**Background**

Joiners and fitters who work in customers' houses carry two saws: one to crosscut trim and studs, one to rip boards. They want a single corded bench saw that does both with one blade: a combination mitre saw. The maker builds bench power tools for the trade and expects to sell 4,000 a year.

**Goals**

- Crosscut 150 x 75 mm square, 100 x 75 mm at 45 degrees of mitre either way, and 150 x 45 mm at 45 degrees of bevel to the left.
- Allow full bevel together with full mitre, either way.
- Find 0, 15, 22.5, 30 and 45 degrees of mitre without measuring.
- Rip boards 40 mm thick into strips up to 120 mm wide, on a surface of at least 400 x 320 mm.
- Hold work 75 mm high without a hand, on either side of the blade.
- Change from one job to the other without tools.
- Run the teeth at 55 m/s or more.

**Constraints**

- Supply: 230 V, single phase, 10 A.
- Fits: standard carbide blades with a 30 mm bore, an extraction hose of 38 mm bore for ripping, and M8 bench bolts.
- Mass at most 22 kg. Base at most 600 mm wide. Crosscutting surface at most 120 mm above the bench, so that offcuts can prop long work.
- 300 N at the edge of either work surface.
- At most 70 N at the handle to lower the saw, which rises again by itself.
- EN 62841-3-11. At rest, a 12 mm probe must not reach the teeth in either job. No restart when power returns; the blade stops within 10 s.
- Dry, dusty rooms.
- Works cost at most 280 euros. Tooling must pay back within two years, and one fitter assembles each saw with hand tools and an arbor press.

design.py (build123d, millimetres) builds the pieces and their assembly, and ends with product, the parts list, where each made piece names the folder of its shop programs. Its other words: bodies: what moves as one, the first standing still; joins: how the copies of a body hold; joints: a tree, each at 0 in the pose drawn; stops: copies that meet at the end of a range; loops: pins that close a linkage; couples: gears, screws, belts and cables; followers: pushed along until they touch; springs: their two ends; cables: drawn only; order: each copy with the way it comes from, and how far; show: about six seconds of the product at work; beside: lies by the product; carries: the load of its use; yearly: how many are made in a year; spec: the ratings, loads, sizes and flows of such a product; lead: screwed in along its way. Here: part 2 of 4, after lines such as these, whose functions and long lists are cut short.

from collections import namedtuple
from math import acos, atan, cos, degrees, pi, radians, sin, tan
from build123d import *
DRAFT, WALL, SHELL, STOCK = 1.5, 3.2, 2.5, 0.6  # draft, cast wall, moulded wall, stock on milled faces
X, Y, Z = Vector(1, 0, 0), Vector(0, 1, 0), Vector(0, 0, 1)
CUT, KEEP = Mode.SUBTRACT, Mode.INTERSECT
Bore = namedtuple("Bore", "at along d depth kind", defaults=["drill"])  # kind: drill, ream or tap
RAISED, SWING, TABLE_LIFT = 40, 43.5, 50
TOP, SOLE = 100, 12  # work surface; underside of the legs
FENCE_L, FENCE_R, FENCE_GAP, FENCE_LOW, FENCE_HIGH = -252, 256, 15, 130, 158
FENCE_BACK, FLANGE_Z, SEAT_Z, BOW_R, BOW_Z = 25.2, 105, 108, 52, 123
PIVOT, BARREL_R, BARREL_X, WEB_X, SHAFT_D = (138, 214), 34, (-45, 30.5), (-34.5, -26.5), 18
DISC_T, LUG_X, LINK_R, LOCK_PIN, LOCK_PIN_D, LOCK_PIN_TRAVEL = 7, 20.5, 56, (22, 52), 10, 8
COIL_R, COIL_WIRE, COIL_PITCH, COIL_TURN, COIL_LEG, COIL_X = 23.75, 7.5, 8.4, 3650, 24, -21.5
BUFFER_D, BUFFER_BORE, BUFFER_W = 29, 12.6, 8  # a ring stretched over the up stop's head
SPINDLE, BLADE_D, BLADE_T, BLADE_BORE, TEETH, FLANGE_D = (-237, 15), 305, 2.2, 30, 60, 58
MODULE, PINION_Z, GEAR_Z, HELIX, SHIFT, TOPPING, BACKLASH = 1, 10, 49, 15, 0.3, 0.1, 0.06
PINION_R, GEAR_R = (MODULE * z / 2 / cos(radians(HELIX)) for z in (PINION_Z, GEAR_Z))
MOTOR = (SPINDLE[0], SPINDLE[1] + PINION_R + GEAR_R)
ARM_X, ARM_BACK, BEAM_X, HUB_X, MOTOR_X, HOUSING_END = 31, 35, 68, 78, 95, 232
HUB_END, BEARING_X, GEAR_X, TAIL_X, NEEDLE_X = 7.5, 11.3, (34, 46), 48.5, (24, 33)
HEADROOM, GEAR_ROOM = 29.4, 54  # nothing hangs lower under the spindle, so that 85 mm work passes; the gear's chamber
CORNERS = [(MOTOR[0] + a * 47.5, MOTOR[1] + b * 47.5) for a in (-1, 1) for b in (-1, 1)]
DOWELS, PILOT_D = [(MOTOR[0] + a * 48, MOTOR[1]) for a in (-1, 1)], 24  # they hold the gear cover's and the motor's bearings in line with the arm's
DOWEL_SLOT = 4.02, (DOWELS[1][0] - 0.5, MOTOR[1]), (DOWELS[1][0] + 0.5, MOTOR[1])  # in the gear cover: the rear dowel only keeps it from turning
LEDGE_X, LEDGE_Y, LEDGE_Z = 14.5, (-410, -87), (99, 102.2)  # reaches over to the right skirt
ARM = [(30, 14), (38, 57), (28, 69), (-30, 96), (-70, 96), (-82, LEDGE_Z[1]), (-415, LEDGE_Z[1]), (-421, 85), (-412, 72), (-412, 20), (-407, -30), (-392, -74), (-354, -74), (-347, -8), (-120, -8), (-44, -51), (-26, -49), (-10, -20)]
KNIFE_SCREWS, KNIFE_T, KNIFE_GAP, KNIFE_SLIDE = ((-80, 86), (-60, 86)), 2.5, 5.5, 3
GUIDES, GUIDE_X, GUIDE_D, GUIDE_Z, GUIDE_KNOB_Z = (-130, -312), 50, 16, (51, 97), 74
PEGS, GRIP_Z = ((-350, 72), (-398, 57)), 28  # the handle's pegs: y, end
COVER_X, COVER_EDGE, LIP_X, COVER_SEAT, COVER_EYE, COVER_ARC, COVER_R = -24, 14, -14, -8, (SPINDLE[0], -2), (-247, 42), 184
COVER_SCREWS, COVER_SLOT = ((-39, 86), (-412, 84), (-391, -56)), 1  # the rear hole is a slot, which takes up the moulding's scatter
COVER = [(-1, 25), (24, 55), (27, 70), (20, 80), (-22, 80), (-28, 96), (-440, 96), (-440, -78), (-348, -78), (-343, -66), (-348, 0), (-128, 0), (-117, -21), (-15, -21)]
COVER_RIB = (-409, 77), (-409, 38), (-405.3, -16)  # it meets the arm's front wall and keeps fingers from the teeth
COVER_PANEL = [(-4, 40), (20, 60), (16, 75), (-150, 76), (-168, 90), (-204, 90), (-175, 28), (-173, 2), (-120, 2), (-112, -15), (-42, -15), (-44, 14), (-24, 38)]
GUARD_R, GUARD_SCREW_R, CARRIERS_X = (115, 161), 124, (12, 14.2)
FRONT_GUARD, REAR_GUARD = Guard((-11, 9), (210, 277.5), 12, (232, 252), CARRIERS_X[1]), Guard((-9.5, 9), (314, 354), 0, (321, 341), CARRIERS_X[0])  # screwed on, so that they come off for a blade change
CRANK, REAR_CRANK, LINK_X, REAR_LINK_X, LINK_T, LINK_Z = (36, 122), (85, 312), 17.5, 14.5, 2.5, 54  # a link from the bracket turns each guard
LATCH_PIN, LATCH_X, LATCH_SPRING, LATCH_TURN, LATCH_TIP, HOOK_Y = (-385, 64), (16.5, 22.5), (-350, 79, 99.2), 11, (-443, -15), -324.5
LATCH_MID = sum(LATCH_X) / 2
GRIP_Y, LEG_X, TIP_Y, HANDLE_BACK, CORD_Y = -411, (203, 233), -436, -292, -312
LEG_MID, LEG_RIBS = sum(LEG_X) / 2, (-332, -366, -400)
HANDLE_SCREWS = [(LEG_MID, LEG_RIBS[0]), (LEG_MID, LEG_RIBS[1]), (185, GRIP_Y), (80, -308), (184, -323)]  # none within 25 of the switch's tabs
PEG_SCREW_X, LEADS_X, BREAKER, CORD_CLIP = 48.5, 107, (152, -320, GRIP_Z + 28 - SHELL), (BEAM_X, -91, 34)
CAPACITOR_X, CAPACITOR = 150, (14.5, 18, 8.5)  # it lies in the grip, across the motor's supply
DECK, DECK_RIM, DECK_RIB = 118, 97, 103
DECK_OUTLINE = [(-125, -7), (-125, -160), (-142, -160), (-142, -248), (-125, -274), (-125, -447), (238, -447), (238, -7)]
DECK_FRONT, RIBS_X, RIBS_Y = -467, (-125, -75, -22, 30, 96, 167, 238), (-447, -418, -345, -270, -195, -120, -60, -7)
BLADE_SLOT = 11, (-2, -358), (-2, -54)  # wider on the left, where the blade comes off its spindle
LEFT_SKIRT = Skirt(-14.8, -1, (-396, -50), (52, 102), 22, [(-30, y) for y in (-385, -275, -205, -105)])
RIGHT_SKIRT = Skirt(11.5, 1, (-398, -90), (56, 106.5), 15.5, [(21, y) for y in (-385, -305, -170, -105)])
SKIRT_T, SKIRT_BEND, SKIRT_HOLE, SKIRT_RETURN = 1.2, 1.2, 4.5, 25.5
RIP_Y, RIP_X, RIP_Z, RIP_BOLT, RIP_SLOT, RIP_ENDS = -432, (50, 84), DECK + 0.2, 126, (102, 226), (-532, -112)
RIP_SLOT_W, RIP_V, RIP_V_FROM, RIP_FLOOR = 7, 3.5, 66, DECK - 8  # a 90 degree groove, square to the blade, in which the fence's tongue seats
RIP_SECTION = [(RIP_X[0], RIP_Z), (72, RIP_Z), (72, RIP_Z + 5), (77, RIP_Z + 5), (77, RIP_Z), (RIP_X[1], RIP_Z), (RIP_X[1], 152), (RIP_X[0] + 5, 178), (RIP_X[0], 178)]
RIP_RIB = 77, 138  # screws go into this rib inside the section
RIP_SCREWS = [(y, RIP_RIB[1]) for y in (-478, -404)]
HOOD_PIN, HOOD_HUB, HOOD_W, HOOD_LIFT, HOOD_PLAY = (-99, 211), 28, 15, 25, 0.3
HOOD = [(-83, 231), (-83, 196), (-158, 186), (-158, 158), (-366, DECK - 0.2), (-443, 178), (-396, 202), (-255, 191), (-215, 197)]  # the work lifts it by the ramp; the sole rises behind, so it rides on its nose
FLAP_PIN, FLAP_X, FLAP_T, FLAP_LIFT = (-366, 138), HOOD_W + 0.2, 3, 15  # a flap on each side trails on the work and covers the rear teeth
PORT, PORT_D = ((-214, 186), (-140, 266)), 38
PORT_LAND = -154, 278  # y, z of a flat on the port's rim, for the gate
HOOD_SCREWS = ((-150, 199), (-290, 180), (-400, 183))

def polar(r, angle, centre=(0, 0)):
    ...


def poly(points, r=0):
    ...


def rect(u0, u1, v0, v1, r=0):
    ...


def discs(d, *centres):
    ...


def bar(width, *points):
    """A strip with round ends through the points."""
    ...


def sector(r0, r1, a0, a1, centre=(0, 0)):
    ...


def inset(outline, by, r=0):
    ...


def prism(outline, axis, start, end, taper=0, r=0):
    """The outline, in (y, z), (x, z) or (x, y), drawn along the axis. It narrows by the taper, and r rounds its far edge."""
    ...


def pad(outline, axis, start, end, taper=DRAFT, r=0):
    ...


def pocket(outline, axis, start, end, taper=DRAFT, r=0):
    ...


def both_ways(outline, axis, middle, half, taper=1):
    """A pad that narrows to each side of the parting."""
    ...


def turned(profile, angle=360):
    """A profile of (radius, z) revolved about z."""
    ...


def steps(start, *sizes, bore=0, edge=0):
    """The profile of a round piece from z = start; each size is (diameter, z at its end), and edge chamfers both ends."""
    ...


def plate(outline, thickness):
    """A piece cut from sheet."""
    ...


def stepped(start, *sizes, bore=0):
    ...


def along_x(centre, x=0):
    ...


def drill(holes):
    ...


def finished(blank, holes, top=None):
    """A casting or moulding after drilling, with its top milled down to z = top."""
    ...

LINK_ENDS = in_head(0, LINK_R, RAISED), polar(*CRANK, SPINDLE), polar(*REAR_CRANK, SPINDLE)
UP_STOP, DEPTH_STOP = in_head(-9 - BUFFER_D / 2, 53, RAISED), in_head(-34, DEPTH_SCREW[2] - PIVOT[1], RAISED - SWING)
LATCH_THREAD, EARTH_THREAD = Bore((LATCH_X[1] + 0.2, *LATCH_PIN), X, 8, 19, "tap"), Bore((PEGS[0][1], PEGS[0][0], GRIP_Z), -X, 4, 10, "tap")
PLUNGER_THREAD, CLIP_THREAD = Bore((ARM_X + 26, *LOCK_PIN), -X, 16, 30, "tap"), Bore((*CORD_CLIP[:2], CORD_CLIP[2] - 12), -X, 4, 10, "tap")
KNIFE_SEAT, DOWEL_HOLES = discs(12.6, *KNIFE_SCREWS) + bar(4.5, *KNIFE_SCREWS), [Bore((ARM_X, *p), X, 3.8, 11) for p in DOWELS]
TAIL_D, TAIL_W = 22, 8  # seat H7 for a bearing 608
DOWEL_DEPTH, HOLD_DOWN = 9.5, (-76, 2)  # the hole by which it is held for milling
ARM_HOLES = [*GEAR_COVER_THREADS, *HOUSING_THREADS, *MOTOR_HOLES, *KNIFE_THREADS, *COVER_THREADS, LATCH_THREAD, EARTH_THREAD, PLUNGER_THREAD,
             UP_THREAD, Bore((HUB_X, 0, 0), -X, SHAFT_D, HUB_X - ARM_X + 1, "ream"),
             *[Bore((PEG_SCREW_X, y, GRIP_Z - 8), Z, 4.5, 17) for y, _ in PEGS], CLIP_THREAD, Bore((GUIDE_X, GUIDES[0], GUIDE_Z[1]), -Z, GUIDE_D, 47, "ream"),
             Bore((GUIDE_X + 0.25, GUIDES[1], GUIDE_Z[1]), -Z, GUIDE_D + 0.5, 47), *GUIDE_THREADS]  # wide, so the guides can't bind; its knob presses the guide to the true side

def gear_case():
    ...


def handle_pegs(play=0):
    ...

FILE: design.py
def arm_casting():  # all but its outline and hub
    top, low, case, (near, far), knot = 92, -5, MOTOR[0] + 50.5, (GUIDES[0] + 12, GUIDES[0] - 12), (-68, 44)
    beam = [(0, 0), LOCK_PIN, (-32, top), (case, top), (case, low), (near, low), (-40, -33)]
    bays = [[(case, top), (far, top), (far, 44)], [(case, top), (far, 44), (case, low)], [(case, low), (far, 44), (far, low)], [(far, top), (near, top), (near, low), (far, low)],  # diagonal ribs stiffen it against twist
            [(near, top), knot, (near, low)], [(near, top), (-32, top), knot], [knot, (-32, top), LOCK_PIN, (0, 0), UP_STOP], [(near, low), knot, UP_STOP, (-40, -33)], [UP_STOP, (0, 0), (-40, -33)]]
    with BuildPart() as p:
        pad(poly(ARM, 5) + discs(2 * BARREL_R), "x", ARM_X, ARM_BACK, 3)
        pad(inset(poly(beam), -1.9, 3), "x", ARM_BACK, BEAM_X, 1)
        for bay in bays:
            pocket(inset(poly(bay), 1.3, 2), "x", BEAM_X, ARM_BACK, 1)
        pad(discs(2 * BARREL_R - 1) + rect(-COIL_LEG - 6, 0, 14, 32, 2), "x", ARM_BACK, HUB_X - 0.5, 1.2)
        pocket(discs(57) - discs(28), "x", HUB_X - 0.5, BEAM_X + 5, 3)
        pad(discs(26, LOCK_PIN), "x", ARM_BACK, PLUNGER_THREAD.at[0])
        pocket(discs(32, LOCK_PIN), "x", BEAM_X, PLUNGER_THREAD.at[0])
        pad(discs(16, UP_STOP), "x", ARM_BACK, ARM_X + 25)
        pocket(discs(6.5, UP_STOP), "x", ARM_X, ARM_X + 21, 1)
        pocket(discs(7, HOLD_DOWN), "x", ARM_BACK, ARM_X, 3)
        pad(gear_case(), "x", ARM_X, MOTOR_X + STOCK, 1.2)
        pad(gear_case(), "x", ARM_X, ARM_X - STOCK, 3)
        pocket(inset(gear_case(), WALL) + discs(GEAR_ROOM, SPINDLE), "x", ARM_X - STOCK, MOTOR_X - 4, 1.2)
        add(prism(discs(9.4, *CORNERS, *DOWELS), "x", MOTOR_X - 2, ARM_X - STOCK, 0.6) & prism(inset(gear_case(), 1), "x", ARM_X - STOCK, MOTOR_X, 1.2))
        for face, way in ((ARM_X - STOCK, 1), (MOTOR_X + STOCK, -1)):
            pocket(discs(3.9, *CORNERS), "x", face, face + 13 * way, 2)
        pad(discs(31, SPINDLE), "x", MOTOR_X - 2, TAIL_X, 1.2)
        pocket(discs(TAIL_D - 0.4, SPINDLE), "x", TAIL_X, TAIL_X + TAIL_W, 1)
        pocket(discs(11, SPINDLE), "x", TAIL_X + TAIL_W, TAIL_X + 10.8, 10)
        pocket(discs(24, SPINDLE), "x", MOTOR_X + STOCK, TAIL_X + 17)
        pocket(discs(PILOT_D - 0.4, MOTOR), "x", MOTOR_X - 4, MOTOR_X + STOCK, 1.5)  # the motor's spigot shuts it against the grease
        pocket(discs(59) + rect(-COIL_LEG - 2, 0, 17, 28.3), "x", ARM_X, BEAM_X, 1.2)  # spring room
        pad(discs(29), "x", BEAM_X, ARM_X, 1.2)
        pad(discs(29), "x", BEAM_X + 1, HUB_X)
        pocket(discs(17.2), "x", HUB_X, ARM_X, 0.8)
        pocket(discs(14, LOCK_PIN), "x", PLUNGER_THREAD.at[0], ARM_X)
        for y in GUIDES:
            pad(rect(y - 11.5, y + 11.5, *GUIDE_Z), "x", ARM_X, GUIDE_X + 11.5, 1)
            for z in (GUIDE_Z[0] + 4, GUIDE_KNOB_Z + 1.5):
                pocket(rect(y - 8, y + 8, z, z + 17.5, 2), "x", ARM_X, GUIDE_X - 11, 3)
            pad(discs(10.4, (y, GUIDE_KNOB_Z)), "x", GUIDE_X + 11, GUIDE_X + 20, 3)
            pocket(discs(15.2, (GUIDE_X, y)), "z", GUIDE_Z[1], GUIDE_Z[0] - 1, 1.2)
        add(handle_pegs())
        for y, end in PEGS:
            pocket(discs(9, (y, GRIP_Z)), "x", ARM_X, end - 8)
        pad(KNIFE_SEAT, "x", ARM_X, KNIFE_T / 2 - STOCK, 1)
        pocket(discs(4.5, *KNIFE_SCREWS), "x", KNIFE_T / 2 - STOCK, 13, 2)
        pocket(discs(6, *KNIFE_SCREWS), "x", ARM_BACK, 19, 2)
        pad(discs(8.8, *COVER_SCREWS), "x", ARM_X, COVER_SEAT, 0.8)
        pad(discs(16.4, DEPTH_STOP), "x", ARM_X, 17)
        pocket(discs(8, DEPTH_STOP), "x", 17, ARM_X, 2)
        pad(discs(18, LATCH_PIN), "x", ARM_X, LATCH_THREAD.at[0], 3)
        pad(discs(18, LATCH_PIN), "x", ARM_BACK, 39, 3)
        for z in (LATCH_PIN[1] - 3, LATCH_PIN[1] + 6.5):  # ribs that carry the latch's pull
            pad(rect(LATCH_PIN[0] + 5, GUIDES[1] - 10, z - 1.6, z + 1.6), "x", ARM_BACK, 46)
        for face in (LATCH_THREAD.at[0], 39):
            pocket(discs(6.5, LATCH_PIN), "x", face, ARM_X)
        pad(discs(8, (-362, LINK_Z + 9.1)), "x", ARM_X, 18.5)
        y, _, z = LATCH_SPRING
        pad(rect(*LEDGE_Y, *LEDGE_Z), "x", ARM_X, LEDGE_X, 1)
        pad(rect(y - 8, y - 4.1, z - 5, z + 1) + rect(y + 4.1, y + 8, 87.45, z + 1), "x", ARM_X, 15.5)  # cheeks for the release spring; the longer is the lever's stop
        pad(bar(3.6, (-41.5, 93.5), (-30.5, 93.5), (20, 70)), "x", ARM_X, 1, 1)  # a roof behind the knife
        pad(bar(3.6, (-82.5, 90), (-86.5, 100.2)), "x", ARM_X, 4, 1)  # shuts the way past the right skirt's end
        pad(bar(3.2, (-409, 40), (-405.3, -21)), "x", ARM_X, LATCH_X[1] + 0.8)
        pad(bar(3.6, (-409, 99), (-409, 38)), "x", ARM_X, 15)  # the front wall, with a gap for the release lever
        pad(bar(3.6, (-405.3, -20), (-404.5, -30), (-393, -55), (-389.5, -70.5)), "x", ARM_X, 3)
        pad(bar(3.6, (-403.8, -30), (-389.5, -70.5), (-362, -70.5)), "x", ARM_BACK, 42)  # rim of the lobe
        pad(bar(3.2, (-389.5, -70.5), (-358, -70.5)), "x", ARM_X, FRONT_GUARD.sides[1] + 3)  # the lobe's floor runs on from the front wall and keeps fingers from the teeth beside the front guard
        pad(discs(9, CLIP_THREAD.at[1:]) + bar(3.6, CLIP_THREAD.at[1:], (CORD_CLIP[1], CORD_CLIP[2] + 3)), "x", ARM_BACK, CORD_CLIP[0])
    return p.part


def make_arm():
    with BuildPart() as p:
        add(finished(arm_casting(), ARM_HOLES + DOWEL_HOLES))
        split(bisect_by=Plane.YZ.offset(MOTOR_X), keep=Keep.BOTTOM)
        pocket(inset(gear_case(), -0.2), "x", ARM_X - 1, ARM_X, 0)
        pocket(KNIFE_SEAT, "x", 0, KNIFE_T / 2, 0)
        pocket(discs(4, *DOWELS), "x", ARM_X, ARM_X + DOWEL_DEPTH, 0)
        pocket(discs(TAIL_D, SPINDLE), "x", TAIL_X, TAIL_X + TAIL_W, 0)
        pocket(discs(PILOT_D, MOTOR), "x", MOTOR_X - 4, MOTOR_X, 0)
    return p.part


def make_up_buffer():  # cut from polyurethane tube of 95 Shore A
    return stepped(0, (BUFFER_D, BUFFER_W), bore=BUFFER_BORE)


GEAR_COVER_HOLES = [Bore((ARM_X - 3.5, *p), X, 5.5, 5) for p in CORNERS]
BEARING_D, BEARING_W, HUB_D, HUB_ROOT = 39.98, 12, 50, LINK_X - 0.1  # seat N7 for a bearing 6203
NEEDLE_SEAT, JOURNAL = 8.98, 4.996  # R6 and h6 for a needle bearing BK0509
HUB_GROOVES = (42.5, BEARING_X - 1.85, BEARING_X), (47, CARRIERS_X[0] - 2.2, CARRIERS_X[0] - 0.05)  # for circlips DIN 472 40 and DIN 471 50


def gear_cover_casting():
    with BuildPart() as p:
        pad(gear_case(), "x", ARM_X, ARM_X - 3.5, 3)
        pad(discs(2 * HEADROOM - 0.5, SPINDLE), "x", ARM_X - 3.5, 23.5, 3)
        pad(discs(16, MOTOR), "x", ARM_X - 3.5, NEEDLE_X[0], 3)
        pad(discs(55, SPINDLE), "x", 23.5, LINK_X - 0.6, 3)
        pad(discs(51.4, SPINDLE), "x", LINK_X, HUB_END)
        pocket(discs(GEAR_ROOM - 4, SPINDLE), "x", ARM_X, 26.8, 3)
        pad(discs(16, MOTOR), "x", 26, NEEDLE_X[1], 3)
        pocket(discs(NEEDLE_SEAT - 0.4, MOTOR), "x", LINK_X - 1, NEEDLE_X[1], 1)
        pocket(discs(BEARING_D - 0.6, SPINDLE), "x", HUB_END, BEARING_X + 11.6, 1)
        pocket(discs(34, SPINDLE), "x", BEARING_X + 11, ARM_X, 2)
    return p.part


def make_gear_cover():
    inner, outer = HUB_GROOVES
    with BuildPart() as p:
        add(finished(gear_cover_casting(), GEAR_COVER_HOLES))
        add(along_x(SPINDLE) * stepped(0, (BEARING_D, inner[1]), inner[::2], (BEARING_D, BEARING_X + BEARING_W)), mode=CUT)
        pocket(discs(70, SPINDLE) - discs(HUB_D, SPINDLE), "x", 0, HUB_ROOT, 0)
        pocket(discs(70, SPINDLE) - discs(outer[0], SPINDLE), "x", *outer[1:], 0)
        pocket(discs(NEEDLE_SEAT, MOTOR) + discs(4, DOWELS[0]) + bar(*DOWEL_SLOT), "x", 0, NEEDLE_X[1], 0)
    return p.part


def gear_outline(teeth, r, shift):
    """Involute teeth of 20 degrees, seen along the axis, the first on +x."""
    pressure, inv = atan(tan(radians(20)) / cos(radians(HELIX))), lambda a: tan(a) - a
    base, tip, root = r * cos(pressure), r + MODULE * (1 + shift) - TOPPING, r + MODULE * (shift - 1.25)
    half = lambda at: degrees((pi / 2 + 2 * shift * tan(radians(20))) / teeth - BACKLASH / (2 * r) + inv(pressure) - inv(acos(min(base / at, 1))))
    low = max(base, root)
    with BuildSketch() as s:
        with BuildLine():
            for a in (360 * k / teeth for k in range(teeth)):
                for way in (-1, 1):
                    ThreePointArc(*[polar(at, a + way * half(at)) for at in (low, (low + tip) / 2, tip)])
                    if root < low:
                        Line(polar(root, a + way * half(low)), polar(low, a + way * half(low)))
                RadiusArc(polar(tip, a - half(tip)), polar(tip, a + half(tip)), -tip)
                RadiusArc(polar(root, a + half(low)), polar(root, a + 360 / teeth - half(low)), -root)
        make_face()
    return s.sketch


def helical(teeth, r, shift, hand, start, end):
    twist = hand * degrees(tan(radians(HELIX)) / r)  # in a millimetre
    section = Pos(Z=start) * Rot(Z=twist * (start - end) / 2) * gear_outline(teeth, r, shift)
    return Solid.extrude_linear_with_rotation(section.face(), (0, 0, start), (0, 0, end - start), twist * (end - start))


PINION_X = NEEDLE_X[0] + 1.2, GEAR_X[0] - 0.5, GEAR_X[1] + 0.5, GEAR_X[1] + 13, 84  # journal from, teeth from, neck from, sleeve from, to
PINION_NECK, PINION_SLEEVE, JOURNAL_FILLET = 8.2, 20, 1
GEAR_BORE, KEY_W, KEY_FLOOR, KEY_ROOF = 12, 4, 3.5, 7.8  # key DIN 6885 4 x 4
PINION_HOLES = [Bore((0, 0, PINION_X[4]), -Z, 10, 22, "ream"), Bore((PINION_SLEEVE / 2, 0, MOTOR_X - 25), -X, 5, 7, "tap")]

def make_pinion():
    with BuildPart() as p:
        add(stepped(PINION_X[0], (JOURNAL, PINION_X[1]), (PINION_NECK, PINION_X[3]), (PINION_SLEEVE, PINION_X[4])))
        fillet(p.edges().filter_by(GeomType.CIRCLE).group_by(Axis.Z)[1].sort_by(SortBy.RADIUS)[0], JOURNAL_FILLET)  # against fatigue at the journal's root
        chamfer(p.edges().group_by(Axis.Z)[0], 0.3)
        add(helical(PINION_Z, PINION_R, SHIFT, 1, *PINION_X[1:3]))
        drill(PINION_HOLES)
    return p.part


def make_gear():
    with BuildPart() as p:
        add(helical(GEAR_Z, GEAR_R, -SHIFT, -1, *GEAR_X))
        pocket(discs(GEAR_BORE) + rect(0, KEY_ROOF, -KEY_W / 2, KEY_W / 2), "z", *GEAR_X, 0)
    return p.part


SPINDLE_END, FLATS, KEY_X = -4, 14, sum(GEAR_X) / 2
GEAR_GROOVE = 11.5, GEAR_X[1], GEAR_X[1] + 1.1  # for a circlip DIN 471 12
SPINDLE_SIZES = [(16.97, BEARING_X - 1), (17.008, BEARING_X + 12), (22, GEAR_X[0]), (GEAR_BORE + 0.025, GEAR_GROOVE[1]), GEAR_GROOVE[::2], (11.98, TAIL_X), (8.005, TAIL_X + 7)]  # bearing seats k5; the gear is pressed on, so that starts don't hammer the key
BLADE_THREAD = Bore((0, 0, SPINDLE_END), Z, 8, 19, "tap")  # left-handed


def key_outline():
    return bar(KEY_W, (0, KEY_X - 3), (0, KEY_X + 3))


def make_spindle():
    with BuildPart() as p:
        add(turned(steps(SPINDLE_END, *SPINDLE_SIZES, edge=0.4)))
        pocket(rect(-10, 10, -10, 10) - rect(-FLATS / 2, FLATS / 2, -11, 11), "z", SPINDLE_END, -0.5, 0)
        pocket(key_outline(), "x", KEY_FLOOR, KEY_ROOF, 0)
        drill([BLADE_THREAD])
    return p.part


FLANGE_LAND, SPIGOT = 24, 1.6  # both are dished inside this radius, and grip at the rim; the spigot is shorter than the thinnest blade
INNER_FLANGE = [(8.5, BLADE_T / 2 - SPIGOT), (BLADE_BORE / 2 - 0.02, BLADE_T / 2 - SPIGOT), (BLADE_BORE / 2 - 0.02, BLADE_T / 2 + 0.3), (FLANGE_LAND, BLADE_T / 2), (FLANGE_D / 2, BLADE_T / 2), (FLANGE_D / 2, 4), (12, 6.5), (12, BEARING_X), (8.5, BEARING_X)]
OUTER_FLANGE = [(FLATS / 2, -BLADE_T / 2 - 0.6), (FLANGE_LAND, -BLADE_T / 2), (FLANGE_D / 2, -BLADE_T / 2), (FLANGE_D / 2, -4), (22, -6.5), (FLATS / 2, -6.5)]
FLANGE_EYE = [(s * x, s * y) for s in (1, -1) for x, y in ((FLATS / 2 + 0.05, -5), (FLATS / 2 + 0.05, 5), (3.6, 8.6), (-3.6, 8.6))]  # fits the spindle's flats
WRENCH_HOLES = [Bore((*polar(17, a), -6.5), Z, 4, 6) for a in (90, 270)]


def make_inner_flange():
    return turned(INNER_FLANGE)


def make_outer_flange():
    with BuildPart() as p:
        add(finished(turned(OUTER_FLANGE), WRENCH_HOLES))
        pocket(poly(FLANGE_EYE), "z", -7, 0, 0)
    return p.part


def make_blade():
    r, step = BLADE_D / 2, 360 / TEETH
    with BuildPart() as p:
        pad(poly([polar(r - drop, step * (k + part)) for k in range(TEETH) for drop, part in ((0.8, 0), (8, -0.07), (10.5, 0.08), (10.5, 0.25), (8.5, 0.4), (3.5, 0.55))]) - discs(BLADE_BORE), "z", -BLADE_T / 2, BLADE_T / 2, 0)
        for a in range(30, 360, 90):  # expansion slots
            pocket(bar(1.6, polar(r - 9, a + 1), polar(r - 24, a + 1)) + discs(4, polar(r - 24, a + 1)), "z", -2, 2, 0)
        tip = prism(poly([(r, 0), (r - 6, -0.9), (r - 6, -3.2), (r - 0.9, -2.8)]), "z", -1.5, 1.5)  # carbide, ground with rake and clearance
        add([Rot(Z=step * k) * tip for k in range(TEETH)])
    return p.part


def housing_body(wall=0):
    return prism(discs(107 - 2 * wall, MOTOR), "x", MOTOR_X, HOUSING_END - wall, 0.7, 8 - wall)


def make_motor_housing():
    with BuildPart() as p:
        add(housing_body())
        pad(rect(MOTOR[0] - 54, MOTOR[0] + 54, MOTOR[1] - 54, MOTOR[1] + 54, 6.5), "x", MOTOR_X, MOTOR_X + 3.5, 2)
        add(housing_body(SHELL), mode=CUT)
        pocket(discs(5.5, *CORNERS), "x", MOTOR_X, MOTOR_X + 4, 1)
        for k in range(-4, 5):  # the fan draws its air in through the end
            half = (42 ** 2 - (9 * k) ** 2) ** 0.5 - 3
            pocket(bar(4.5, (MOTOR[0] - half, MOTOR[1] + 9 * k), (MOTOR[0] + half, MOTOR[1] + 9 * k)), "x", HOUSING_END - SHELL, HOUSING_END, 2)
        for a in (-20, -10, 0, 10, 20, 70, 80, 90, 100, 110):  # and blows it out by slots in the rim, away from the handle
            pocket(bar(5.5, polar(47, a, MOTOR), polar(60, a, MOTOR)), "x", MOTOR_X, MOTOR_X + 24, 1.5)
        pocket(rect(MOTOR[0] - 60, MOTOR[0] - 38, GRIP_Z - 9, GRIP_Z + 9), "x", MOTOR_X, LEADS_X + 9, 1)  # for the bush of the leads
    return p.part


# ---- Guards
def guard_screws(guard):
    return [polar(GUARD_SCREW_R, a) for a in guard.screws]


def guard_body(guard, wall=0):
    (left, right), (start, end) = guard.sides, guard.span
    inner, outer, lean = GUARD_R[0], GUARD_R[1] - wall, (GUARD_R[1] - GUARD_R[0]) * tan(radians(0.8))
    left, right, corner = left + wall, right - wall, 3 - wall * 0.7
    return Rot(Z=start) * turned([(inner, left), (outer - corner, left + lean), (outer, left + lean + corner), (outer, right - lean - corner), (outer - corner, right - lean), (inner, right)], end - start)


def guard_end(guard):
    """The room beyond the guard's raked end."""
    return Pos(*polar(GUARD_R[1], guard.span[1])) * Rot(Z=guard.span[1] + guard.rake) * rect(-60, 5, 0, 20)


def guard_moulding(guard):
    with BuildPart() as p:
        add(guard_body(guard))
        add(guard_body(guard, SHELL), mode=CUT)
        pocket(guard_end(guard), "z", -20, 20, 0)  # the front guard ends a little short, to pass the work's corner
        pad(discs(10, *guard_screws(guard)), "z", guard.sides[1] - 1, guard.seat)
        pocket(discs(5, *guard_screws(guard)), "z", guard.seat, guard.sides[1] - 3, 0)  # for threaded inserts
    return p.part


def make_front_guard():
    return guard_moulding(FRONT_GUARD)


def make_rear_guard():
    return guard_moulding(REAR_GUARD)


def carrier_outline(guard, crank, low):
    """A ring on the hub with an arm to the guard. It has a flat at the angle that is lowest when the head is down."""
    (a, b), (first, last) = guard_screws(guard), guard.screws
    web = poly([polar(30, first - 30), polar(GUARD_SCREW_R - 2, first - 4), polar(GUARD_SCREW_R - 2, last + 4), polar(30, last + 30)])
    return discs(61.6) - Rot(Z=low) * rect(HEADROOM, 40, -12, 12) + bar(22, a, b) + web + bar(15, (0, 0), polar(*crank)) - discs(4.3, a, b) - discs(HUB_D + 0.4)


FRONT_CARRIER_T, REAR_CARRIER_T = 3, 2
CRANK_THREAD = Bore((*polar(*CRANK), FRONT_CARRIER_T), -Z, 5, 5, "tap")


def front_carrier_outline():
    return carrier_outline(FRONT_GUARD, CRANK, 333)


def rear_carrier_outline():
    return carrier_outline(REAR_GUARD, REAR_CRANK, 234) - discs(5.3, polar(*REAR_CRANK))


def make_front_carrier():
    return finished(plate(front_carrier_outline(), FRONT_CARRIER_T), [CRANK_THREAD])


def make_rear_carrier():
    return plate(rear_carrier_outline(), REAR_CARRIER_T)


def link_outline():
    a, b, _ = LINK_ENDS
    face = HOOK_Y - 1.5
    barb = poly([(-339, LINK_Z - 11.5), (face, LINK_Z - 11.5), (-250, LINK_Z - 5), (-250, LINK_Z + 5), (face, LINK_Z + 5), (face, LINK_Z + 11), (-328, LINK_Z + 11), (-339, LINK_Z + 3)])
    return bar(10, (-260, LINK_Z), (-200, LINK_Z), a) + discs(15, a, b) + barb - discs(7.3, a, b)


def rear_link_outline():
    a, _, b = LINK_ENDS
    return bar(9, a, (-153, 34), b) + discs(15, a, b) - discs(7.3, a, b)


def make_guard_link():
    return plate(link_outline(), LINK_T)


def make_rear_link():  # bowed to pass the guard's screws
    return plate(rear_link_outline(), LINK_T)


def make_release_lever():
    y, z, _ = LATCH_SPRING
    half, under = (LATCH_X[1] - LATCH_X[0]) / 2, LINK_Z + 13
    hook = poly([(-382, under), (HOOK_Y, under), (HOOK_Y, LINK_Z + 6), (-319, LINK_Z + 6), (-314, 74), (-321, z), (-382, z)])
    with BuildPart() as p:
        both_ways(hook + discs(23, LATCH_PIN) + bar(10, LATCH_PIN, (-398, 24), (-418, -2), LATCH_TIP) + discs(14, LATCH_TIP), "x", LATCH_MID, half)
        pad(discs(5.2, (LATCH_MID, y)), "z", z - 1, z + 4, 2)
        pocket(discs(17, LATCH_PIN), "x", LATCH_X[0], LATCH_X[0] + 2.3, 3)
        pocket(discs(10.35, LATCH_PIN), "x", *LATCH_X, 0.6)
    return p.part


def cover_body(wall=0):
    outline = inset(poly(COVER, 5), wall) - discs(100 + 2 * wall, COVER_EYE) - discs(2 * (BARREL_R + 1.5 + wall)) - sector(COVER_R - wall, COVER_R + 60, 140, 240, COVER_ARC)
    with BuildPart() as p:
        pad(outline, "x", COVER_EDGE + wall, COVER_X + wall, 1)
        pad(inset(poly(COVER_PANEL, 8), wall * 0.6), "x", COVER_X + wall, COVER_X - 2.6 + wall, 35)
        add(along_x(COVER_ARC) * Rot(Z=140) * turned([(COVER_R - 35, -30 + wall * 1.1), (COVER_R + 5, -10 + wall * 1.1), (COVER_R + 5, -30)], 100), mode=CUT)  # the bevel round its nose
        pocket(poly([(-1 + wall * 1.4, -90), (-40, -51 + wall * 1.4), (-40, -90)]), "y", -450, -330, 0)
        chamfer_cut = prism(poly([(-5 + wall * 1.4, -10), (-40, 25 + wall * 1.4), (-40, -10)]), "y", -360, -120)  # clears 55 mm work at 45 degrees of bevel
        add(chamfer_cut & prism(rect(-345 - wall, -131 + wall, -20, 40), "x", -30, 0, 2), mode=CUT)
    return p.part


def cover_holes(d):
    (y, z), *front = COVER_SCREWS
    return bar(d, (y - COVER_SLOT / 2, z), (y + COVER_SLOT / 2, z)) + discs(d, *front)


def make_side_cover():
    with BuildPart() as p:
        add(cover_body())
        add(cover_body(SHELL), mode=CUT)
        pad(sector(51, 58, 16, 164, COVER_EYE), "x", COVER_X, COVER_X - 1.2, 30)  # bead round the flange
        pocket(poly([(-72, -90), (-72, 60), (-42, 60), (-42, 110), (-402, 110), (-402, -35), (-384, -72), (-400, -72), (-400, -90)]), "x", COVER_EDGE, LIP_X, 1)  # open for guards, knife and skirt, and for the blade to come out below
        pocket(rect(LEFT_SKIRT.y[0] - 6, LEFT_SKIRT.y[1] + 6, 85, 110), "x", COVER_EDGE, LEFT_SKIRT.x - 3.7, 1)
        pocket(discs(20, *[(y, 102) for _, y in LEFT_SKIRT.screws]), "x", COVER_EDGE, -30, 1)  # scallops at the skirt's screws
        pocket(rect(-450, -370, -90, -7), "x", COVER_EDGE, 2, 1)
        pocket(rect(-80, 40, -40, 110), "x", COVER_EDGE, 0, 1)
        add(prism(bar(SHELL, *COVER_RIB), "x", -30, COVER_EDGE, 0.6) & cover_body(1))
        for y, z in COVER_SCREWS:
            add(prism(discs(13, (y, z)), "x", -30, COVER_SEAT, 1) & cover_body(1))
        pocket(cover_holes(9.4), "x", -30, COVER_SEAT - SHELL, 1)
        pocket(cover_holes(4.8), "x", COVER_SEAT, COVER_SEAT - 3, 1)
        pocket(discs(8.5, *KNIFE_SCREWS, (-11, 46)), "x", LIP_X, -30, 1)  # for a key
    return p.part


def knife_outline():
    y, z = HOOD_PIN
    slots = [bar(6.4, (a, b), (a + KNIFE_SLIDE, b)) for a, b in KNIFE_SCREWS]  # it follows a blade that has been sharpened
    blank = poly([(-100, 76), (-50, 76), (-50, 100), (-60, 160), (y + 12, z + 5), (y - 13, z), (-128, 176), (-156, 154), (-160, 140)], 2) + discs(HOOD_HUB + 1, HOOD_PIN)
    return blank - discs(BLADE_D + 2 * KNIFE_GAP, SPINDLE) - sector(100, GUARD_R[1] + KNIFE_SLIDE + 2, 10, 30, SPINDLE) - discs(6.4, HOOD_PIN) - slots


def make_riving_knife():
    return plate(knife_outline(), KNIFE_T)


# ---- Lower cover, where it stands for table work: on the turntable at zero mitre, under the head, which is pinned level
BOX_X, BOX_Y, BOX_TOP = (-28.5, 31, 46), (-275, -198, 64), 217  # the last x and the middle y: a bay for the arm's lobe


def lower_cover_body(wall=0):
    (left, right, bay), (front, step, back) = BOX_X, BOX_Y
    outline = poly([(left, front), (bay, front), (bay, step), (right, step + 8), (right, back), (left, back)], 6)
    return prism(inset(outline, wall), "z", TOP + wall, BOX_TOP, -1)


def make_lower_cover():
    with BuildPart() as p:
        add(lower_cover_body())
        add(lower_cover_body(SHELL), mode=CUT)
        pocket(poly([(-290, 166), (-268, 166), (-245, 220), (-290, 220)]), "x", -40, 60, 0)  # low in front, under the release lever
        pocket(poly([(-250, 204), (-131, 204), (-124, 197), (-74, 197), (-67, 204), (16, 204), (70, 174), (70, 220), (-250, 220)]), "x", 24, 60, 0)  # follows the arm's edge
        pocket(rect(55, 70, 189, 220), "x", -40, 25, 0)
        pocket(poly([(-0.5, TOP), (0, FENCE_HIGH + 1), (10.4, FENCE_HIGH + 1), (11, TOP + 1), (36, TOP + 1), (37, BOW_Z + 1), (70, BOW_Z + 1), (70, TOP)]), "x", -40, 60, 0)  # it straddles the fence, in a slot too narrow for a finger
        pocket(rect(-10, 10, -187, 5) + rect(-24, 27, 4, 45), "z", TOP, TOP + SHELL, 0)
        pad(rect(-2.3, 5.7, -203.5, -190, 2), "z", TOP, TOP - 7, 1)  # a peg in the kerf insert's slot; the head keeps it there
        pocket(rect(-0.1, 3.5, -201.3, -192.2, 1), "z", TOP + SHELL, TOP - 4.5, 1)
    return p.part


# ---- Handle: two shells, parted at GRIP_Z
def handle_body(side, wall=0):
    def block(outline, height, r):
        pad(inset(outline, wall), "z", GRIP_Z, GRIP_Z + side * (height - wall), DRAFT, r - wall)

    with BuildPart() as p:
        with BuildSketch(Plane.YZ.offset(45)):
            with Locations((GRIP_Y, GRIP_Z)):
                Ellipse(19 - wall, 16 - wall)
        extrude(amount=LEG_MID - 45)
        split(bisect_by=Plane.XY.offset(GRIP_Z), keep=Keep.TOP if side > 0 else Keep.BOTTOM)
        block(rect(*LEG_X, TIP_Y - 10, -320, 7), 26, 5)
        add(prism(rect(0, 300, TIP_Y + wall, 0), "z", GRIP_Z, GRIP_Z + side * 30, 1), mode=KEEP)
        block(rect(ARM_BACK + 0.1, 60, GRIP_Y - 21, -335, 7), 24 if side > 0 else 18, 5)
        block(rect(66, 150, -335, HANDLE_BACK, 7), 16, 5)  # low under the guide's knob
        block(rect(126, LEG_X[1] + 1, -336, HANDLE_BACK - 0.5, 7), 28, 5)
        block(poly([(ARM_BACK + 0.6, -328), (72, -328), (110, -316), (110, -335), (88, -366), (ARM_BACK + 0.6, -366)], 7), 17.2, 5)
        for y in LEG_RIBS * (side < 0):  # steps under the leg
            block(rect(LEG_X[0] + 0.5, LEG_X[1] - 0.5, y - 11, y + 11, 6), 28.5, 4)
    return p.part


def handle_shell(side):
    pegs, room = [(PEG_SCREW_X, y) for y, _ in PEGS], handle_body(side, SHELL)
    long, wide, high = (size / 2 + 0.2 for size in CAPACITOR)
    with BuildPart() as p:
        add(handle_body(side))
        for dy in (-12, -8, -4, 0, 4, 8, 12):  # ribs along the grip
            pad(bar(1.8, (75, GRIP_Y + dy), (172, GRIP_Y + dy)), "z", GRIP_Z, GRIP_Z + side * (16 * (1 - (dy / 19) ** 2) ** 0.5 + 0.8), 1)
        add(room, mode=CUT)
        bosses = prism(discs(10.5 if side > 0 else 14.2, *HANDLE_SCREWS, *pegs), "z", GRIP_Z + side * 55, GRIP_Z, 0.8)
        cradle = Pos(CAPACITOR_X, GRIP_Y) * (rect(-11, 11, -0.8, 0.8) + rect(-0.8, 0.8, -20, 20))  # crossed ribs, notched for the capacitor
        add((bosses + prism(cradle, "z", GRIP_Z + side * 16, GRIP_Z, 0.6)) & handle_body(side, 1))
        pocket(Pos(CAPACITOR_X, GRIP_Y) * rect(-long, long, -wide, wide), "z", GRIP_Z, GRIP_Z + side * high, 1)
        if side > 0:
            add(prism(discs(3.45, *HANDLE_SCREWS, *pegs), "z", GRIP_Z, GRIP_Z + 30, 0.6) & room, mode=CUT)
            pocket(discs(12.4, BREAKER[:2]), "z", BREAKER[2], BREAKER[2] + SHELL, 1)
        else:
            pocket(discs(9.8, *HANDLE_SCREWS), "z", GRIP_Z - 55, GRIP_Z - 3, 0.8)
            pocket(discs(9.8, *pegs), "z", GRIP_Z - 55, GRIP_Z - 11, 0.8)
            pocket(discs(4.6, *HANDLE_SCREWS, *pegs), "z", GRIP_Z, GRIP_Z - 12, 0)
        add(handle_pegs(0.06), mode=CUT)
        pocket(rect(LEG_MID - 11.4, LEG_MID + 11.4, TIP_Y - 5, TIP_Y + 8), "z", GRIP_Z, GRIP_Z + side * 19.1, 1)  # the switch's window
        pocket(discs(14, (CORD_Y, GRIP_Z)), "x", LEG_X[1] - 6, LEG_X[1] + 5, 0)
        pocket(discs(14, (LEADS_X, GRIP_Z)), "y", HANDLE_BACK - 6, HANDLE_BACK + 1, 0)
    return p.part


def make_upper_handle():
    return handle_shell(1)


def make_lower_handle():
    return handle_shell(-1)


# ---- Upper table
SKIRT_THREADS = [Bore((*p, skirt.z[1]), Z, 4, 7.5, "tap") for skirt in (LEFT_SKIRT, RIGHT_SKIRT) for p in skirt.screws]
DECK_HOLES = SKIRT_THREADS + [Bore((GUIDE_X, y, DECK), -Z, GUIDE_D, 22, "ream") for y in GUIDES]

def deck_casting():
    top, under = DECK + STOCK, DECK - 3.5
    inside = inset(poly(DECK_OUTLINE, 5), 3.6)
    ribs = [((x, RIBS_Y[0 if x <= RIBS_X[3] else 1]), (x, RIBS_Y[-1])) for x in RIBS_X[1:-1]]
    ribs += [((a, y), (b, y)) for y in RIBS_Y[1:-1] for a, b in ((-150, RIBS_X[2]), (RIBS_X[3], RIBS_X[-1]))]
    ribs += [((RIBS_X[2], y), (RIBS_X[3], y)) for y in (LEFT_SKIRT.y[0] - 5, LEFT_SKIRT.y[1] + 5)]  # they shut the blade's channel above the skirt's ends
    for i, (a, b) in enumerate(zip(RIBS_X, RIBS_X[1:])):  # diagonals, but not in the blade's channel
        ribs += [((a, y[(i + j) % 2]), (b, y[(i + j + 1) % 2])) for j, y in enumerate(zip(RIBS_Y[1:], RIBS_Y[2:])) if not a < 0 < b]
    with BuildPart() as room:
        pad(inside, "z", DECK_RIM, under, 2)
        add([prism(Pos(*a) * Rot(Z=Vector(1, 0).get_signed_angle(Vector(b) - Vector(a), Z)) * rect(0, (Vector(b) - Vector(a)).length, -1.4, 1.4), "z", under, DECK_RIB, 2) for a, b in ribs], mode=CUT)
    with BuildPart() as p:
        pad(poly(DECK_OUTLINE, 5), "z", top, DECK_RIM)
        add(room.part, mode=CUT)
        pad(rect(RIBS_X[0], RIBS_X[-1], DECK_FRONT, RIBS_Y[0] + 2, 3), "z", top, under)
        pad(rect(RIBS_X[0], RIBS_X[-1], DECK_FRONT, DECK_FRONT + 4), "z", top, DECK - 7)
        for k in range(6):  # gussets under the front lip
            x = RIBS_X[0] + 2.5 + k * (RIBS_X[-1] - RIBS_X[0] - 5) / 5
            add(prism(rect(x - 1.7, x + 1.7, DECK_FRONT + 1, RIBS_Y[0] + 3), "z", under, DECK_RIM, 1.5) & prism(poly([(DECK_FRONT, under), (DECK_FRONT, DECK - 7), (RIBS_Y[0] + 1, DECK_RIM), (RIBS_Y[0] + 1, under)]), "x", x - 2, x + 2))
        for skirt in (LEFT_SKIRT, RIGHT_SKIRT):
            pad(discs(11, *skirt.screws), "z", under, skirt.z[1], 2)
        pad(discs(27, *[(GUIDE_X, y) for y in GUIDES]), "z", under, GUIDE_Z[1], 2)
        for d, end in ((15.2, under), (8, top)):  # narrow at the top, for the screws that hold it on the mill
            pocket(discs(d, *[(GUIDE_X, y) for y in GUIDES]), "z", GUIDE_Z[1], end)
        pad(bar(19, (RIP_V_FROM, RIP_Y), (RIBS_X[-1] - 11, RIP_Y)), "z", under, RIP_FLOOR, 3)
        pocket(bar(RIP_SLOT_W + 2 * RIP_V - 0.6, (RIP_V_FROM, RIP_Y), (RIP_SLOT[1], RIP_Y)), "z", top, top - RIP_V, 45)
    return p.part


def make_upper_table():
    with BuildPart() as p:
        add(finished(deck_casting(), DECK_HOLES, DECK))
        pocket(bar(*BLADE_SLOT) + bar(RIP_SLOT_W, *[(x, RIP_Y) for x in RIP_SLOT]), "z", DECK, RIP_FLOOR, 0)
        pocket(bar(RIP_SLOT_W + 2 * RIP_V, (RIP_V_FROM, RIP_Y), (RIBS_X[-1] + 10, RIP_Y)), "z", DECK, DECK - RIP_V, 45)
    return p.part


GUIDE_CLIP = GUIDE_Z[0] - TABLE_LIFT + 0.3
GUIDE_GROOVE = 15.2, GUIDE_CLIP - 1.1, GUIDE_CLIP  # for a circlip DIN 471 16
GUIDE_RELIEF = 15.2, GUIDE_Z[1], GUIDE_Z[1] + 1.1  # between the sliding fit and the knurled seat
GUIDE_PROFILE = steps(GUIDE_CLIP - 3.8, (GUIDE_D - 0.06, GUIDE_GROOVE[1]), GUIDE_GROOVE[::2], (GUIDE_D - 0.06, GUIDE_RELIEF[1]), GUIDE_RELIEF[::2], (GUIDE_D + 0.04, DECK - 0.3), edge=0.6)


def make_table_guide():
    return turned(GUIDE_PROFILE)


def angle_section(corner, u, v):
    """Sheet bent at a right angle: the outer corner, and how far each leg runs from it."""
    (x, y), du, dv = corner, SKIRT_T * u / abs(u), SKIRT_T * v / abs(v)
    with BuildSketch() as s:
        add(poly([(x + u, y), (x, y), (x, y + v), (x + du, y + v), (x + du, y + dv), (x + u, y + dv)]))
        fillet(s.vertices().sort_by_distance((x, y))[0], SKIRT_BEND + SKIRT_T)
        fillet(s.vertices().sort_by_distance((x + du, y + dv))[0], SKIRT_BEND)
    return s.sketch


def skirt_wall(skirt):
    """It hangs from the table beside the blade, and shuts the gap that opens as the table rises."""
    bottom, top = skirt.z
    with BuildPart() as p:
        pad(angle_section((skirt.x, top), skirt.side * skirt.flange, bottom - top), "y", *skirt.y, 0)
        pocket(discs(SKIRT_HOLE, *skirt.screws), "z", top, top - SKIRT_T, 0)
    return p.part


SKIRT_END, SKIRT_END_TOP = 4, LEFT_SKIRT.z[1] - 4  # the left skirt runs on past its flange, and turns in across both ends of the blade


def make_blade_skirt():
    with BuildPart() as p:
        add(skirt_wall(LEFT_SKIRT))
        for y, out in zip(LEFT_SKIRT.y, (-1, 1)):
            pad(angle_section((LEFT_SKIRT.x - SKIRT_T, y + out * SKIRT_END), SKIRT_RETURN + SKIRT_T, -out * (SKIRT_END + 1)), "z", LEFT_SKIRT.z[0], SKIRT_END_TOP, 0)
    return p.part


def make_right_skirt():
    return skirt_wall(RIGHT_SKIRT)


def hood_body(side, wall=0):
    a, b = (Vector(0, *p) for p in PORT)
    with BuildPart() as p:
        with BuildSketch(Plane(b, z_dir=a - b)):
            Circle(PORT_D / 2 - wall)
        extrude(amount=38)
        split(bisect_by=Plane.YZ, keep=Keep.TOP if side > 0 else Keep.BOTTOM)
        duct = [(PORT[1][0] - 22 + 14 * k, PORT[1][1] - 24 - 13 * k) for k in (-1, 1)]
        pad(inset(poly(HOOD, 6) + poly([*duct, (-205, 170), (-235, 188)]), wall), "x", 0, side * (HOOD_W - wall), DRAFT, 3.2 - wall)
    return p.part


def hood_shell(side):
    with BuildPart() as p:
        add(hood_body(side))
        add(hood_body(side, SHELL), mode=CUT)
        split(bisect_by=Plane.XY.offset(PORT_LAND[1]), keep=Keep.BOTTOM)
        opening = poly([(-78, 240), (-78, 100), (-360, 100), (-360, 126), (-165, 163), (-165, 191), (-116, 198), (-116, 240)])
        pocket(opening, "x", 0, side * (HOOD_W - SHELL - 0.01), 0.6)  # open below and behind
        pad(discs(HOOD_HUB, HOOD_PIN), "x", side * (HOOD_W - 2), side * (KNIFE_T + HOOD_PLAY) / 2, 1)  # a wide hub on the knife keeps the nose from swinging sideways
        pocket(discs(HOOD_HUB - 4.4, HOOD_PIN) - discs(11, HOOD_PIN), "x", side * KNIFE_T / 2, side * (HOOD_W - SHELL), 1)
        pad(discs(11.5, FLAP_PIN), "x", side * (HOOD_W - 1), 0, 1)
        pad(discs(8.5 if side < 0 else 12, *HOOD_SCREWS), "x", side * (HOOD_W - 1), 0, 1)
        pocket(discs(6.8, HOOD_PIN, FLAP_PIN), "x", 0, side * HOOD_W, 0.6)
        if side < 0:
            pocket(discs(2.85, *HOOD_SCREWS), "x", 0, 2 - HOOD_W, 0.6)
        else:
            pocket(discs(7.6, *HOOD_SCREWS), "x", HOOD_W, SHELL, 1)
            pocket(discs(3.8, *HOOD_SCREWS), "x", 0, SHELL, 0)
    return p.part


def make_top_guard_left():
    return hood_shell(-1)


def make_top_guard_right():
    return hood_shell(1)


def flap_outline():
    return poly([(-378, 133), (-361, DECK + 2), (-114, DECK), (-114, 134), (-150, 168), (-300, 158), (-378, 147)], 5) - discs(6.4, FLAP_PIN)


def make_side_flap():
    return plate(flap_outline(), FLAP_T)


RIP_PILOTS = [Bore((RIP_X[1], *p), -X, 3.6, 13) for p in RIP_SCREWS] + [Bore((RIP_RIB[0], RIP_ENDS[0], RIP_RIB[1]), Y, 3.6, 13)]


def rip_hollow():
    x, z = RIP_RIB
    return inset(poly(RIP_SECTION[:1] + RIP_SECTION[5:]), 2.5) - rect(x - 4.5, RIP_X[1], z - 4.5, z + 4.5) - rect(69.5, RIP_X[1], RIP_Z, RIP_Z + 7.5)


def make_rip_fence():
    return finished(prism(poly(RIP_SECTION) - rip_hollow(), "y", *RIP_ENDS), RIP_PILOTS)


def make_rip_fence_cap():
    with BuildPart() as p:
        pad(poly(RIP_SECTION), "y", RIP_ENDS[0], RIP_ENDS[0] - SHELL, 3)
        pad(inset(rip_hollow(), 0.3), "y", RIP_ENDS[0], RIP_ENDS[0] + 4, 1)
        pocket(inset(rip_hollow(), 2), "y", RIP_ENDS[0] + 4, RIP_ENDS[0], 1)
        pocket(discs(4.6, RIP_RIB), "y", RIP_ENDS[0], RIP_ENDS[0] - SHELL, 0)
    return p.part


def make_rip_bracket():
    x, z, end, half = RIP_X[1], RIP_Z, 2 * RIP_BOLT - RIP_X[1], RIP_SLOT_W / 2 + RIP_V + RIP_Z - DECK
    outline = poly([(x - 30, -510), (x + 62, -510), (x + 76, -474), (end + 2, -455), (end + 2, -415), (x + 40, -392), (x - 30, -392)], 18)
    with BuildPart() as p:
        pad(outline, "z", z, z + 12)
        pocket(inset(outline, 3) & rect(x + 4, 200, -600, 0), "z", z + 12, z + 3.5, 2)
        pad(rect(x - 5, x + 4, -496, -392), "z", z, DECK + 28, 1)
        pad(rect(x + 1, end, RIP_Y - half, RIP_Y + half), "z", z, DECK - RIP_V + 0.5, 45)  # the knob draws this tongue into the table's groove, which squares the fence
        pocket(rect(x + 8, end - 6, RIP_Y - 3, RIP_Y + 3), "z", z + 3.5, z, 20)
        for y, far in ((RIP_Y + 5.5, end), (RIP_Y - 5.5, end), (-462, end - 3), (-488, x + 69)):
            pad(rect(x + 3, far, y - 1.2, y + 1.2), "z", z + 3, z + 11, 2)
        pad(discs(13, (RIP_BOLT, RIP_Y)), "z", z - 0.5, z + 14, 2)
        pocket(discs(6.9, (RIP_BOLT, RIP_Y)), "z", z + 14, DECK - RIP_V, 0.8)
        pocket(poly([(x + 50, -504), (x + 58, -492), (x + 40, -492)], 1.5), "z", z, z + 4, 2)
        pocket(discs(4.6, *RIP_SCREWS), "x", x, x + 5, 0)
        split(bisect_by=Plane.YZ.offset(x), keep=Keep.TOP)
    return p.part


# ---- Bought parts
HEADS = {  # standard: {thread: (head diameter, head height, key)}
    "ISO4762": {5: (8.5, 5, 4), 6: (10, 6, 5), 8: (13, 8, 6)},
    "ISO7380": {4: (7.6, 2.2, 2.5)},
    "ISO7045": {3: (5.6, 2.4, 0), 4: (8, 3.1, 0), 5: (9.5, 3.7, 0)},
    "TAPPING": {3.5: (6.6, 2.9, 0), 4.2: (8, 3.5, 0)},
}
FLATS_OF = {5: 8, 6: 10, 12: 18}
SKIRT_WASHER, CASE_WASHER, KNIFE_WASHER = (4.3, 7, 0.5), (5.3, 9, 0.6), (6.4, 10, 0.7)  # ribbed lock washers under the short screws: bore, outside, thickness
COVER_WASHER = 4.3, 8, 0.5  # a spring washer, which follows the plastic as it creeps


def hexagon(across):
    return poly([polar(across / 2 / cos(radians(30)), a) for a in range(0, 360, 60)])


def screw(standard, d, length):
    head, high, key = HEADS[standard][d]
    with BuildPart() as p:
        add(stepped(-length, (d, 0), (head, high)))
        fillet(p.edges().group_by(Axis.Z)[-1], 0.5 if standard == "ISO4762" else 0.6 * high)
        pocket(hexagon(key) if key else rect(-0.45 * d, 0.45 * d, -0.4, 0.4) + rect(-0.4, 0.4, -0.45 * d, 0.45 * d), "z", high, 0.45 * high, 0)
    return p.part


def countersunk_screw():  # M4 x 10
    return turned([(0, -10), (2, -10), (2, -2.48), (4.48, 0), (0, 0)]) - prism(hexagon(2.5), "z", 0, -1.8)


def shoulder_screw(d, length, thread, reach, head, high, key):
    recess = hexagon(key) if key else rect(-head, head, -0.6, 0.6)
    return stepped(-reach, (thread, 0), (d, length), (head, length + high)) - prism(recess, "z", length + high, length + 0.45 * high)


def blade_screw():  # M8 x 18
    return turned([(0, -18), (4, -18), (4, 0), (12, 0), (12, 2), (7.5, 3.5), (6, 6.5), (0, 6.5)]) - prism(hexagon(6), "z", 6.5, 2.5)


def hexagon_bolt(d, length):
    return stepped(-length, (d, 0)) + prism(hexagon(FLATS_OF[d]), "z", 0, 4)


def nut(d, high, collar=0):
    body = prism(hexagon(FLATS_OF[d]) - discs(d), "z", 0, high)
    return body + stepped(high, (0.94 * FLATS_OF[d], high + collar), bore=d) if collar else body


def ring(bore, d, high):
    return stepped(0, (d, high), bore=bore)


DISC_SPRING_OD = 25  # outside
DISC_SPRING_ID = 12.2  # inside
DISC_SPRING_T = 0.7  # thickness
DISC_SPRING_L0 = 1.6  # height, unloaded
DISC_SPRING_H0 = 0.9  # height of the cone, travel to flat


def make_disc_spring_disc():
    with BuildPart() as disc:
        with BuildSketch(Plane.XZ):  # the cone's section; T is measured upright, so that L0 = H0 + T
            Polygon((DISC_SPRING_OD / 2, 0), (DISC_SPRING_OD / 2, DISC_SPRING_T), (DISC_SPRING_ID / 2, DISC_SPRING_L0), (DISC_SPRING_ID / 2, DISC_SPRING_H0), align=None)
            fillet(vertices(), 0.12 * DISC_SPRING_T)
        revolve(axis=Axis.Z)
    return disc.part


def circlip(bore, d, high):
    return prism(sector(bore / 2, d / 2, 100, 440), "z", 0, high)


def rubber_foot():
    return turned([(2.65, 0), (12.5, 0), (10.5, -SOLE), (5.5, -SOLE), (5.5, -3.4), (2.65, -3.4)])


def wing_screw():  # M6 x 12
    with BuildPart() as p:
        add(turned([(0, -12), (3, -12), (3, 0), (6.5, 0), (5.5, 8), (0, 8)]))
        pad(poly([(-5, 1), (5, 1), (17, 9), (15, 18), (8, 16), (3, 7), (-3, 7), (-8, 16), (-15, 18), (-17, 9)], 2), "y", -1.6, 1.6, 0)
    return p.part


def star_knob(stud):  # 32 mm, M6: with a stud, or with a bush
    with BuildPart() as p:
        pad(discs(32) - discs(9.6, *[polar(17.9, 360 * k / 7) for k in range(7)]), "z", 10, 21, 0)
        add(stepped(-stud, (6, 0), (12, 10)) if stud else stepped(0, (12, 10)))
        if not stud:
            pocket(discs(6), "z", 0, 15, 0)
    return p.part


def clamping_lever():  # M10 x 30, 78 mm
    with BuildPart() as p:
        add(stepped(-30, (10, 0), (16, 8), (22, 31)))
        pad(bar(10, (0, 23), (25, 28), (73, 42)), "y", -7, 7, 0)
    return p.part


def carriage_bolt():  # M6 x 35
    return turned([(0, -35), (3, -35), (3, 0), (8, 0), (5, 2.6), (0, 3.5)]) + prism(rect(-3.2, 3.2, -3.2, 3.2), "z", 0, -4)


def plunger_body():
    return stepped(-26, (16, 0), bore=LOCK_PIN_D + 0.03) + prism(hexagon(19) - discs(LOCK_PIN_D + 0.03), "z", 0, 8)


def plunger_pin():  # drawn back, in its rest position
    return stepped(-26, (LOCK_PIN_D - 0.03, 16.3), (19, 31), (31, 45.3))


NEEDLE_BORE = 5  # shaft diameter, inside the needles
NEEDLE_OD = 9  # outside diameter, once pressed in
NEEDLE_L = 9  # width
NEEDLE_NEEDLE = 1.5  # needle diameter
NEEDLE_N = 10  # needles
NEEDLE_WALL = 0.5  # cup wall


def make_needle_cup():
    with BuildPart() as cup:
        Cylinder(NEEDLE_OD / 2, NEEDLE_L)
        fillet(cup.edges().filter_by(GeomType.CIRCLE), 0.8 * NEEDLE_WALL)  # drawn and rolled over
        Cylinder(NEEDLE_OD / 2 - NEEDLE_WALL, NEEDLE_L - 2 * NEEDLE_WALL, mode=Mode.SUBTRACT)
        Cylinder(NEEDLE_BORE / 2 + 0.2 * NEEDLE_NEEDLE, NEEDLE_L / 2, align=(Align.CENTER, Align.CENTER, Align.MIN), mode=Mode.SUBTRACT)  # open at the top alone
    return Pos(0, 0, NEEDLE_L / 2) * cup.part


def make_needle_needles():
    middle, room = (NEEDLE_BORE + NEEDLE_NEEDLE) / 2, NEEDLE_L - 2 * NEEDLE_WALL
    with BuildPart() as needles:
        Cylinder(middle + 0.25 * NEEDLE_NEEDLE, room - 0.2)  # the cage
        Cylinder(middle - 0.2 * NEEDLE_NEEDLE, room, mode=Mode.SUBTRACT)
        with PolarLocations(middle, NEEDLE_N):
            Cylinder(NEEDLE_NEEDLE / 2 - 0.01, room - 0.4 * NEEDLE_NEEDLE - 0.6)
    return Pos(0, 0, NEEDLE_L / 2) * needles.part
